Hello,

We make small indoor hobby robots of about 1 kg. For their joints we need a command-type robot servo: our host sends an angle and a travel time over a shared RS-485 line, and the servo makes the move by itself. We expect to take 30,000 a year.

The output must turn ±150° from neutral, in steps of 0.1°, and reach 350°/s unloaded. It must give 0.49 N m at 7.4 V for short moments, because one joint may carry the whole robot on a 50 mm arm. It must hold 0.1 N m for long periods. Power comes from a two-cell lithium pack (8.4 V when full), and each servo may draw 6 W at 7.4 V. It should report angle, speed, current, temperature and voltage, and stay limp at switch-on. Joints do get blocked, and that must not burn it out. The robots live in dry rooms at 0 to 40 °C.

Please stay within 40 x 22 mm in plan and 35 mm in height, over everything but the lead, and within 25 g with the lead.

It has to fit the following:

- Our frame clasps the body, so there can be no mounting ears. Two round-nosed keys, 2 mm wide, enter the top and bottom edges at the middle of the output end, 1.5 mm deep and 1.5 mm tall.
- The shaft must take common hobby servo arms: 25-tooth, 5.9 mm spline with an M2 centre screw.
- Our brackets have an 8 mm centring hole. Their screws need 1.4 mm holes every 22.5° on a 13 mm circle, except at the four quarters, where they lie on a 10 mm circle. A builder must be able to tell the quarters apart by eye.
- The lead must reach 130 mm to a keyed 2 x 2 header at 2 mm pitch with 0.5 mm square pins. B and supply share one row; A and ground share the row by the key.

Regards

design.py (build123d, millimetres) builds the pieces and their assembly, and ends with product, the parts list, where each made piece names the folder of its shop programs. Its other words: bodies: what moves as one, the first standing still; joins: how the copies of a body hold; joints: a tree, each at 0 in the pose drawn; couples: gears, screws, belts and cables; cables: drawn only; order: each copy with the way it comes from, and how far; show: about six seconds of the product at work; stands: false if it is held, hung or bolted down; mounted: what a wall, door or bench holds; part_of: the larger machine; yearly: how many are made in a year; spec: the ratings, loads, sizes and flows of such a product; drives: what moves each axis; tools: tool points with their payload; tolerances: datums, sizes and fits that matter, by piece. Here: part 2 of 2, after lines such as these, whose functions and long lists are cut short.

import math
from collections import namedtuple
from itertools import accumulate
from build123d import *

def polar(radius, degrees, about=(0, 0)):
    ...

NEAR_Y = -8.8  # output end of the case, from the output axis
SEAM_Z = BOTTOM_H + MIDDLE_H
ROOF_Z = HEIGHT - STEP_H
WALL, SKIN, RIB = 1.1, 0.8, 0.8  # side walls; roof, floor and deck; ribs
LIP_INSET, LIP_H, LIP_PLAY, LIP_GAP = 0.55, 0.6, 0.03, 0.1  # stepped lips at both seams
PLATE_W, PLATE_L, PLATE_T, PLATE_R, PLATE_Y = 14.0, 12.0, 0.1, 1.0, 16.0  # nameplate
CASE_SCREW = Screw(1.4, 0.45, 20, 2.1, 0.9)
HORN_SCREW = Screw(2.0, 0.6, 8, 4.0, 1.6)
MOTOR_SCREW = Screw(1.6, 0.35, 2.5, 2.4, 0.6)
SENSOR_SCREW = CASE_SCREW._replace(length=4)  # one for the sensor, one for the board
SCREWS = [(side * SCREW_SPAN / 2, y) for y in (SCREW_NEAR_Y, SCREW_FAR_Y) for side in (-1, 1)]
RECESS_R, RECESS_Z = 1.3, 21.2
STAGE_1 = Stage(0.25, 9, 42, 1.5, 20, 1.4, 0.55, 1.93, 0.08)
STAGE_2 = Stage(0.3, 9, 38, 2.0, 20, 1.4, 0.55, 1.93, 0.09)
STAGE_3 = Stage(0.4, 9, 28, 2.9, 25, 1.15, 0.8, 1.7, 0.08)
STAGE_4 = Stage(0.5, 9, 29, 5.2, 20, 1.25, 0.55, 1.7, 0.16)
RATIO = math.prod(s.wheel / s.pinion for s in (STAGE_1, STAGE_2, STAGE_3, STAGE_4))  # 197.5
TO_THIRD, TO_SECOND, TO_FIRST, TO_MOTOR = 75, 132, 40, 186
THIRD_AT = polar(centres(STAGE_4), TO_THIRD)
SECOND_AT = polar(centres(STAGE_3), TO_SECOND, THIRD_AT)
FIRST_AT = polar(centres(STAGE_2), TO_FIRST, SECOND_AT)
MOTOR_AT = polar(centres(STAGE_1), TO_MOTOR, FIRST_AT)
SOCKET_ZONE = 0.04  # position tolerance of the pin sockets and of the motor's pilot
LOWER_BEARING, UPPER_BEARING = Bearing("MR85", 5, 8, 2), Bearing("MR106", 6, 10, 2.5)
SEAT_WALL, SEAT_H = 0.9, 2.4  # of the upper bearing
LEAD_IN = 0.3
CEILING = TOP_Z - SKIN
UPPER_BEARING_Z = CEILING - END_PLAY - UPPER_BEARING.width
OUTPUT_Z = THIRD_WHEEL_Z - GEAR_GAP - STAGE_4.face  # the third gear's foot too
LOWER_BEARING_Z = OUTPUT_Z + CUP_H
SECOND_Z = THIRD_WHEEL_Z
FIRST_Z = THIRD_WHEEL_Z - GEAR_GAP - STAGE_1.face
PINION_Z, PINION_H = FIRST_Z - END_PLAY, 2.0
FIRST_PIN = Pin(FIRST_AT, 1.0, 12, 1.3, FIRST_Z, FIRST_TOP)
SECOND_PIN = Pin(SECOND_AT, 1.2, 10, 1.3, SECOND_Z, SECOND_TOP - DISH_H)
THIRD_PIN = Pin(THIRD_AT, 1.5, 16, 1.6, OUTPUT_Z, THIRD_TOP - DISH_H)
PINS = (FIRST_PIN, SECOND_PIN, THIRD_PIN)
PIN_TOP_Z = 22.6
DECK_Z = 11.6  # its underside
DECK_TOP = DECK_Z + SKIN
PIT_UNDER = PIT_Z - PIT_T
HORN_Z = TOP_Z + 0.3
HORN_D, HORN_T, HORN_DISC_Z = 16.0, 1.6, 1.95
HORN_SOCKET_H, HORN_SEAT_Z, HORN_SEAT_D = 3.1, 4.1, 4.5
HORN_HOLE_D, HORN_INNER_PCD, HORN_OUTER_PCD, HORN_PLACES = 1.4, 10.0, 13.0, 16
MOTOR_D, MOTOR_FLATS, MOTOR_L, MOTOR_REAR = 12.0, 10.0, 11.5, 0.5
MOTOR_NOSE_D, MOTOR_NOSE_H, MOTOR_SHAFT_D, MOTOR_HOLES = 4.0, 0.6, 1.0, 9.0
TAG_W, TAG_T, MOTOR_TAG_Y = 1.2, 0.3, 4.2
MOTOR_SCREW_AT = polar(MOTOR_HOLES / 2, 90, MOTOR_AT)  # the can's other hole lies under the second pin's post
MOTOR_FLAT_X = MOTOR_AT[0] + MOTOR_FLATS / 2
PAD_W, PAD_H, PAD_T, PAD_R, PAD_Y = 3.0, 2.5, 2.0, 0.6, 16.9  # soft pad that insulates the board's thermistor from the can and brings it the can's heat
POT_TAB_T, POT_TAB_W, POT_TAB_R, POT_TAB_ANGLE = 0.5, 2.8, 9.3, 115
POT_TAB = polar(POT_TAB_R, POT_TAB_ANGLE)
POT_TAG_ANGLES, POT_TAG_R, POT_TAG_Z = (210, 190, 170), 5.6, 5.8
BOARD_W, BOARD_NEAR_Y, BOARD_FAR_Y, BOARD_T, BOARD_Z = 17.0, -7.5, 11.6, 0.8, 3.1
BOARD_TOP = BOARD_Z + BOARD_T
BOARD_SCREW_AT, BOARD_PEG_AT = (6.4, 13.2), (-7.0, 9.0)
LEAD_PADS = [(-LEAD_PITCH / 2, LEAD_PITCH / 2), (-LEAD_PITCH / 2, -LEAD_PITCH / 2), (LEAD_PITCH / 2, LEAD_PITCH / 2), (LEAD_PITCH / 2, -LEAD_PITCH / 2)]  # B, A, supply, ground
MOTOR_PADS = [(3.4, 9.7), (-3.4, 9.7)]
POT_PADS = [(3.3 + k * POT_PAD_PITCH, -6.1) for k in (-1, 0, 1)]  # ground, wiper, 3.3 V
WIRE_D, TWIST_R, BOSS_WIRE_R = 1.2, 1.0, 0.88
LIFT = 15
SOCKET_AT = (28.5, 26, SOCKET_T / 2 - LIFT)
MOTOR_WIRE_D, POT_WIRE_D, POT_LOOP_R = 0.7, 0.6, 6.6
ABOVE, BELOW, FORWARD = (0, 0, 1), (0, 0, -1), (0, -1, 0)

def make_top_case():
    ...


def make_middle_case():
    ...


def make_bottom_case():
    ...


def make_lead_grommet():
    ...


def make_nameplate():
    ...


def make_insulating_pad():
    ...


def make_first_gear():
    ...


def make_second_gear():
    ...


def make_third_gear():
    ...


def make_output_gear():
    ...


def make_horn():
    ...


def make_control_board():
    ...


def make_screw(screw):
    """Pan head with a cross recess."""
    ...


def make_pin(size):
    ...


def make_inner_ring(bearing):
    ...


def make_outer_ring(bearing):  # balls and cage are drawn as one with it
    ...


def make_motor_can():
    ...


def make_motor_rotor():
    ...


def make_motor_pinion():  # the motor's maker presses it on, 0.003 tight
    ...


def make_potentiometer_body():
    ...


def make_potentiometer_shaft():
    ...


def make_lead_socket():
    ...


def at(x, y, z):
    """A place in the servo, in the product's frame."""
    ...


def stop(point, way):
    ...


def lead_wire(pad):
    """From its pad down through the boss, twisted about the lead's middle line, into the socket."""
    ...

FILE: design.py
def motor_wires():
    """From the board's underside, each in a slack bow, to a tag on the can's rear."""
    (right, left), (x, y) = MOTOR_PADS, MOTOR_AT
    z, bow = DECK_Z - MOTOR_L - TAG_T - MOTOR_WIRE_D / 2, 3.5 * MOTOR_WIRE_D
    near_y, far_y, drop = y - MOTOR_TAG_Y, y + MOTOR_TAG_Y, BOARD_Z - z
    return [[stop((*right, BOARD_Z), BELOW), stop((right[0] + bow / 2, right[1] + drop, z), (0.4, 0.9, 0)), stop((right[0] + bow, y, z), (0, 1, 0)),
             stop((MOTOR_FLAT_X, far_y, z), (-1, 0, 0)), stop((x, far_y, z), (-1, 0, 0))],
            [stop((*left, BOARD_Z), BELOW), stop((left[0] + drop, left[1] + MOTOR_WIRE_D / 2, z), (0.97, 0.25, 0)),
             stop((left[0] + drop + bow - MOTOR_WIRE_D, (left[1] + near_y + MOTOR_WIRE_D / 2) / 2, z), (0, 1, 0)),
             stop((left[0] + drop - MOTOR_WIRE_D / 2, near_y, z), (-1, 0, 0)), stop((x, near_y, z), (-1, 0, 0))]]


def sensor_wire(tag_angle, pad, tier):
    """From its tag two thirds of the way round the potentiometer and down to the board: slack to swing the board out of the case."""
    z, pad_angle = POT_TAG_Z + tier * POT_WIRE_D, math.degrees(math.atan2(pad[1], pad[0]))
    first, last, legs = tag_angle - 45, pad_angle + 30, 4
    angles = [first + (last - first) * k / legs for k in range(legs + 1)]
    return [stop((*polar(POT_TAG_R, tag_angle), POT_TAG_Z), (*polar(1, tag_angle - 65), 0)),
            *[stop((*polar(POT_LOOP_R, angle), z), (*polar(1, angle - 90), 0)) for angle in angles], stop((*pad, BOARD_TOP), BELOW)]


if __name__ == "__main__":
    def place(x=0, y=0, z=0):
        return Location((x, y, z + LIFT))

    case_screw, sensor_screw = make_screw(CASE_SCREW), make_screw(SENSOR_SCREW)
    assembly = Compound(children=[
        place() * make_middle_case(),  # Middle case-1
        place() * make_top_case(),  # Top case-1
        place() * make_bottom_case(),  # Bottom case-1
        *[place(x, y, RECESS_Z) * case_screw for x, y in SCREWS],  # Case screw
        place(0, PLATE_Y, ROOF_Z - PLATE_T) * make_nameplate(),  # Nameplate-1
        place(*MOTOR_AT, DECK_Z) * make_motor_can(),  # Motor can-1
        place(*MOTOR_AT, DECK_Z) * make_motor_rotor(),  # Motor rotor-1
        place(*MOTOR_AT, PINION_Z) * make_motor_pinion(),  # Motor pinion-1
        place(*MOTOR_SCREW_AT, DECK_TOP) * make_screw(MOTOR_SCREW),  # Motor screw-1
        place(MOTOR_FLAT_X, PAD_Y, BOARD_TOP + PAD_H / 2) * Plane.YZ.location * make_insulating_pad(),  # Insulating pad-1
        place(*FIRST_AT, FIRST_Z) * make_first_gear(),  # First gear-1
        place(*SECOND_AT, SECOND_Z) * make_second_gear(),  # Second gear-1
        place(*THIRD_AT, OUTPUT_Z) * make_third_gear(),  # Third gear-1
        place(0, 0, OUTPUT_Z) * make_output_gear(),  # Output gear-1
        place(*FIRST_AT, PIN_TOP_Z) * make_pin(FIRST_PIN),  # First pin-1
        place(*SECOND_AT, PIN_TOP_Z) * make_pin(SECOND_PIN),  # Second pin-1
        place(*THIRD_AT, PIN_TOP_Z) * make_pin(THIRD_PIN),  # Third pin-1
        place(0, 0, LOWER_BEARING_Z) * make_inner_ring(LOWER_BEARING),  # Bearing inner ring-1
        place(0, 0, LOWER_BEARING_Z) * make_outer_ring(LOWER_BEARING),  # Bearing outer ring-1
        place(0, 0, UPPER_BEARING_Z) * make_inner_ring(UPPER_BEARING),  # Upper bearing inner ring-1
        place(0, 0, UPPER_BEARING_Z) * make_outer_ring(UPPER_BEARING),  # Upper bearing outer ring-1
        place(0, 0, PIT_UNDER) * make_potentiometer_body(),  # Potentiometer body-1
        place(0, 0, PIT_UNDER) * make_potentiometer_shaft(),  # Potentiometer shaft-1
        place(*POT_TAB, PIT_UNDER - POT_TAB_T) * Rot(180, 0, 0) * sensor_screw,  # Sensor screw-1
        place(*BOARD_SCREW_AT, BOARD_Z) * Rot(180, 0, 0) * sensor_screw,  # Sensor screw-2
        place(0, 0, BOARD_Z) * make_control_board(),  # Control board-1
        place(0, 0, SKIN) * make_lead_grommet(),  # Lead grommet-1
        place(0, 0, HORN_Z) * make_horn(),  # Horn-1
        place(0, 0, HORN_Z + HORN_SEAT_Z) * make_screw(HORN_SCREW),  # Horn screw-1
        place(*SOCKET_AT) * Rot(90, 0, 0) * make_lead_socket(),  # Lead socket-1
    ])


def bought_screw(kind, screw, finish, tapping=True):
    thread = {"male": True, "d": screw.d, "pitch": -screw.pitch if tapping else screw.pitch, "from": [0, 0, 0], "to": [0, 0, -screw.length]}
    return {"bought": f"{kind} M{screw.d:g} x {screw.length:g}", "material": "steel", "finish": finish, "threads": [thread]}


def bought_ring(bearing, grams):
    return {"bought": f"ball bearing {bearing.name}, {bearing.bore} x {bearing.d} x {bearing.width:g}", "material": "bearing steel 100Cr6", "finish": "steel", "grams": grams}


def bought_pin(pin):
    return {"bought": f"hardened and ground pin {pin.d:g} h6 x {pin.length}", "material": "bearing steel 100Cr6", "finish": "steel"}


def hinge(name, place, z):
    return {"name": name, "type": "hinge", "on": "case", "moves": name, "at": at(*place, z), "axis": [0, 0, -1]}


def mesh(follows, drive, stage, pinion, wheel):
    return {"follows": follows, "drive": drive, "ratio": -stage.wheel / stage.pinion, "between": [pinion, wheel]}


MOTOR_RPM, GEAR_DRAG = 14000, 0.07
MOTOR = f"brushed DC motor N10, iron core, rare-earth magnets, 7.4 V, {MOTOR_RPM} rpm, stall 3.3 mN m at 0.8 A, with brass pinion, module {STAGE_1.module:g}, {STAGE_1.pinion} teeth, shift 0.5"
POTENTIOMETER = "servo potentiometer 10 mm, 5k linear, 333 deg, D shaft 2.5"

product = {
    "name": "Command-type robot servo",
    "yearly": 30000,
    "part_of": "small indoor hobby robot",
    "stands": False,
    "mounted": ["Middle case-1"],  # the robot's holder clasps the case
    "pieces": {
        "Top case": {"folder": "top_case", "material": "PA6-GF30", "finish": "#393b40 plastic"},
        "Middle case": {"folder": "middle_case", "material": "PA6-GF30", "finish": "#232425 plastic"},
        "Bottom case": {"folder": "bottom_case", "material": "PA6-GF30", "finish": "#393b40 plastic"},
        "Horn": {"folder": "horn", "material": "PA6-GF30", "finish": "#1b1b1c plastic"},
        "Output gear": {"folder": "output_gear", "material": "PBT-GF30", "finish": "#2c2c2e plastic"},
        "Third gear": {"folder": "third_gear", "material": "PA6-GF30", "finish": "#ded6bf plastic"},
        "Second gear": {"folder": "second_gear", "material": "PBT-GF30", "finish": "white plastic"},
        "First gear": {"folder": "first_gear", "material": "acetal (POM)", "finish": "white plastic"},
        "Control board": {"folder": "control_board", "material": "FR4", "finish": "green"},
        "Lead grommet": {"folder": "lead_grommet", "material": "TPE", "finish": "black rubber"},
        "Nameplate": {"folder": "nameplate", "material": "PET", "finish": "#55585e plastic"},
        "Insulating pad": {"folder": "insulating_pad", "material": "silicone", "finish": "#8fa3b8 rubber"},
        "Motor can": {"bought": MOTOR, "material": "steel", "finish": "zinc steel", "grams": 3.9,
                      "threads": [{"male": False, "d": MOTOR_SCREW.d, "pitch": MOTOR_SCREW.pitch, "from": [0, side * MOTOR_HOLES / 2, 0],
                                   "to": [0, side * MOTOR_HOLES / 2, -MOTOR_SCREW.length]} for side in (-1, 1)]},
        "Motor rotor": {"bought": MOTOR, "material": "steel", "finish": "copper", "grams": 1.6},
        "Motor pinion": {"bought": MOTOR, "material": "brass", "finish": "brass", "grams": 0.07},
        "Potentiometer body": {"bought": POTENTIOMETER, "material": "PBT-GF30", "finish": "#27508c plastic", "grams": 0.7},
        "Potentiometer shaft": {"bought": POTENTIOMETER, "material": "brass", "finish": "brass", "grams": 0.3},
        "Bearing inner ring": bought_ring(LOWER_BEARING, 0.1),
        "Bearing outer ring": bought_ring(LOWER_BEARING, 0.2),
        "Upper bearing inner ring": bought_ring(UPPER_BEARING, 0.2),
        "Upper bearing outer ring": bought_ring(UPPER_BEARING, 0.35),
        "First pin": bought_pin(FIRST_PIN),
        "Second pin": bought_pin(SECOND_PIN),
        "Third pin": bought_pin(THIRD_PIN),
        "Case screw": bought_screw("pan head tapping screw", CASE_SCREW, "nickel"),
        "Sensor screw": bought_screw("pan head tapping screw", SENSOR_SCREW, "nickel"),
        "Horn screw": bought_screw("pan head tapping screw", HORN_SCREW, "blackened steel"),
        "Motor screw": bought_screw("precision pan head screw with locking patch", MOTOR_SCREW, "nickel", tapping=False),
        "Lead socket": {"bought": "keyed crimp socket, 2 x 2 ways, 2 mm pitch, 2 A", "material": "PA6", "finish": "black plastic", "grams": 0.3},
    },
    "bodies": {
        "case": [],
        "output": ["Output gear-1", "Horn-1", "Horn screw-1", "Bearing outer ring-1", "Upper bearing inner ring-1", "Potentiometer shaft-1"],
        "third gear": ["Third gear-1"],
        "second gear": ["Second gear-1"],
        "first gear": ["First gear-1"],
        "rotor": ["Motor rotor-1", "Motor pinion-1"],
    },
    "joins": [
        ["Bearing outer ring-1", "Output gear-1", "press"],  # on six crush ribs; the deck's boss keeps it from walking out
        ["Upper bearing inner ring-1", "Output gear-1", "press"],  # the top case keeps it from walking off
        ["Horn-1", "Output gear-1", "press"],
        ["Lead grommet-1", "Bottom case-1", "press"],
        ["Nameplate-1", "Top case-1", "glue"],  # film and pad are self-adhesive
        ["Insulating pad-1", "Motor can-1", "glue"],
    ],
    # The pin sockets and the motor's pilot are set from the output's seat; their mould pins are inserts, corrected after the first shots.
    # A centre distance then lies within 0.04, and the bores' play opens it by 0.03 at most; the teeth run free from 0.055 closer to 0.095 wider.
    "tolerances": {
        "Middle case": {"datums": [[0, NEAR_Y + LIP_INSET / 2, SEAM_Z], [LOWER_BEARING.bore / 2, 0, LOWER_BEARING_Z + LOWER_BEARING.width / 2]],
                        "features": [{"at": list(point), "position": SOCKET_ZONE} for point in (*[(*pin.at, pin.foot - WALL) for pin in PINS], (*MOTOR_AT, DECK_Z + SKIN / 2))]},
        "Top case": {"datums": [[0, NEAR_Y + LIP_INSET / 2, SEAM_Z], [UPPER_BEARING.d / 2, 0, CEILING - SEAT_H / 2]],
                     "features": [{"at": [*pin.at, PIN_TOP_Z - LEAD_IN], "position": SOCKET_ZONE} for pin in PINS]},
    },
    "joints": [  # clockwise from above is positive
        {**hinge("output", (0, 0), UPPER_BEARING_Z), "range": [-150, 150]},
        hinge("third gear", THIRD_AT, OUTPUT_Z),
        hinge("second gear", SECOND_AT, SECOND_Z),
        hinge("first gear", FIRST_AT, FIRST_Z),
        hinge("rotor", MOTOR_AT, DECK_Z),
    ],
    "couples": [
        mesh("third gear", "output", STAGE_4, "Third gear-1", "Output gear-1"),
        mesh("second gear", "third gear", STAGE_3, "Second gear-1", "Third gear-1"),
        mesh("first gear", "second gear", STAGE_2, "First gear-1", "Second gear-1"),
        mesh("rotor", "first gear", STAGE_1, "Motor pinion-1", "First gear-1"),
    ],
    # 3.3 mN m x 97% past lead and bridge x 197.5 x 78% in the gears = 0.49 N m; 14000 rpm, less 7% for the gears' drag, / 197.5 = 395 deg/s.
    # The lasting torque is an estimate, a quarter of the peak.
    "drives": [{"joint": "output", "by": ["Motor can-1", "Motor rotor-1"], "rated": 0.12, "peak": 0.49, "speed": math.floor(MOTOR_RPM * (1 - GEAR_DRAG) * 6 / RATIO), "brake": False}],
    "tools": [{"on": "Horn-1", "at": at(0, -HORN_OUTER_PCD / 2, HORN_Z + HORN_DISC_Z + HORN_T), "payload_kg": 1.0}],
    # Rails: 7.4 V (8.4 V at most), 1 A, from the robot's two-cell pack and its fuse through the socket (2 A) and the lead to the board;
    #        3.3 V, 10 mA (40 while it answers on the bus), from the board's regulator to the controller, the transceiver and the potentiometer.
    # Motor: 0.8 A at stall, from a bridge of four MOSFETs (4 A) through the two red wires; all four are off until torque is switched on.
    #        The controller reads the shunt in each cycle and holds the current to what gives 0.49 N m (0.78 A at most, set on the gauge), on a full pack too.
    #        It adds the winding's rise, worked out from that current (0.67 J/K, 40 K/W to the can), to the can's temperature from the thermistor under the pad,
    #        and cuts the torque at 110 C: a stall in air of 40 C ends after 9 s.
    # Potentiometer: 3.3 V, wiper and ground through three wires to the controller's 12-bit converter.
    # Bus: RS-485 A and B through the lead. There is no brake and no stop wire: the robot's switch cuts the 7.4 V rail.
    "cables": [
        *[{"d": WIRE_D, "finish": finish, "through": lead_wire(pad)} for pad, finish in zip(LEAD_PADS, ("#a9a9a6 plastic", "#4a4a4a plastic") * 2)],
        *[{"d": MOTOR_WIRE_D, "finish": "red plastic", "through": way} for way in motor_wires()],
        *[{"d": POT_WIRE_D, "finish": finish, "through": sensor_wire(tag, pad, tier)}
          for tag, pad, tier, finish in zip(POT_TAG_ANGLES, POT_PADS, (2, 1, 0), ("black plastic", "white plastic", "red plastic"))],
    ],
    "order": [
        {"put": ["Middle case-1"]},
        {"group": "motor", "steps": [
            {"put": ["Motor can-1", "Motor rotor-1", "Motor pinion-1"]},
            {"put": ["Insulating pad-1"], "from": (1, 0, 0), "travel": 4}]},
        {"put": ["@motor"], "from": BELOW, "travel": 14},
        {"put": ["Motor screw-1"], "from": ABOVE, "travel": 12},
        {"put": ["First pin-1", "Second pin-1", "Third pin-1"], "from": ABOVE, "travel": 14},
        {"put": ["First gear-1"], "from": ABOVE, "travel": 12},  # teeth and pins are greased, which is not drawn
        {"group": "output", "steps": [
            {"put": ["Output gear-1"]},
            {"put": ["Bearing inner ring-1", "Bearing outer ring-1"], "from": BELOW, "travel": 6},
            {"put": ["Upper bearing inner ring-1", "Upper bearing outer ring-1"], "from": ABOVE, "travel": 9},  # by its inner ring, the wheel's rim on an anvil
            {"put": ["Third gear-1"], "from": (*polar(1, TO_THIRD), 0), "travel": 6}]},  # sideways into mesh, its wheel under the upper bearing
        {"put": ["@output"], "from": ABOVE, "travel": 18},  # both gears together, onto the boss and the third pin
        {"put": ["Second gear-1"], "from": ABOVE, "travel": 12},
        {"put": ["Top case-1"], "from": ABOVE, "travel": 12},
        {"put": ["Potentiometer body-1", "Potentiometer shaft-1"], "from": BELOW, "travel": 18},  # with its wires on; shaft and output at neutral, the slot in view, the spline's end on an anvil
        {"put": ["Sensor screw-1"], "from": BELOW, "travel": 10},
        {"group": "board", "steps": [  # lead and motor wires are soldered in on the bench, the sensor's with the board beside the case
            {"put": ["Control board-1"]},
            {"put": ["Lead grommet-1"], "from": BELOW, "travel": 6}]},  # slipped over the lead's bare ends before they are soldered
        {"put": ["@board"], "from": BELOW, "travel": 8},
        {"put": ["Sensor screw-2"], "from": BELOW, "travel": 8},  # then the motor's tags are soldered, in the open
        {"put": ["Bottom case-1"], "from": BELOW, "travel": 12},  # up the lead and over the grommet
        {"put": [f"Case screw-{k}" for k in range(1, 5)], "from": ABOVE, "travel": 25},
        {"put": ["Nameplate-1"], "from": ABOVE, "travel": 6},
        {"put": ["Horn-1"], "from": ABOVE, "travel": 8},
        {"put": ["Horn screw-1"], "from": ABOVE, "travel": 12},
        {"put": ["Lead socket-1"], "from": FORWARD, "travel": 10},  # over its four crimped contacts, drawn as one with it
    ],
    "show": [
        {"move": {"output": 150}, "seconds": 1.2},
        {"move": {"output": -150}, "seconds": 2},
        {"move": {"output": -60}, "seconds": 0.8},
        {"move": {"output": 60}, "seconds": 1},
        {"move": {"output": 0}, "seconds": 1},
    ],
    "spec": {"grams": 21, "volts": 7.4, "watts": 6, "celsius": [0, 40], "loads": [{"joint": "output", "newton_metres": 0.49}]},
}
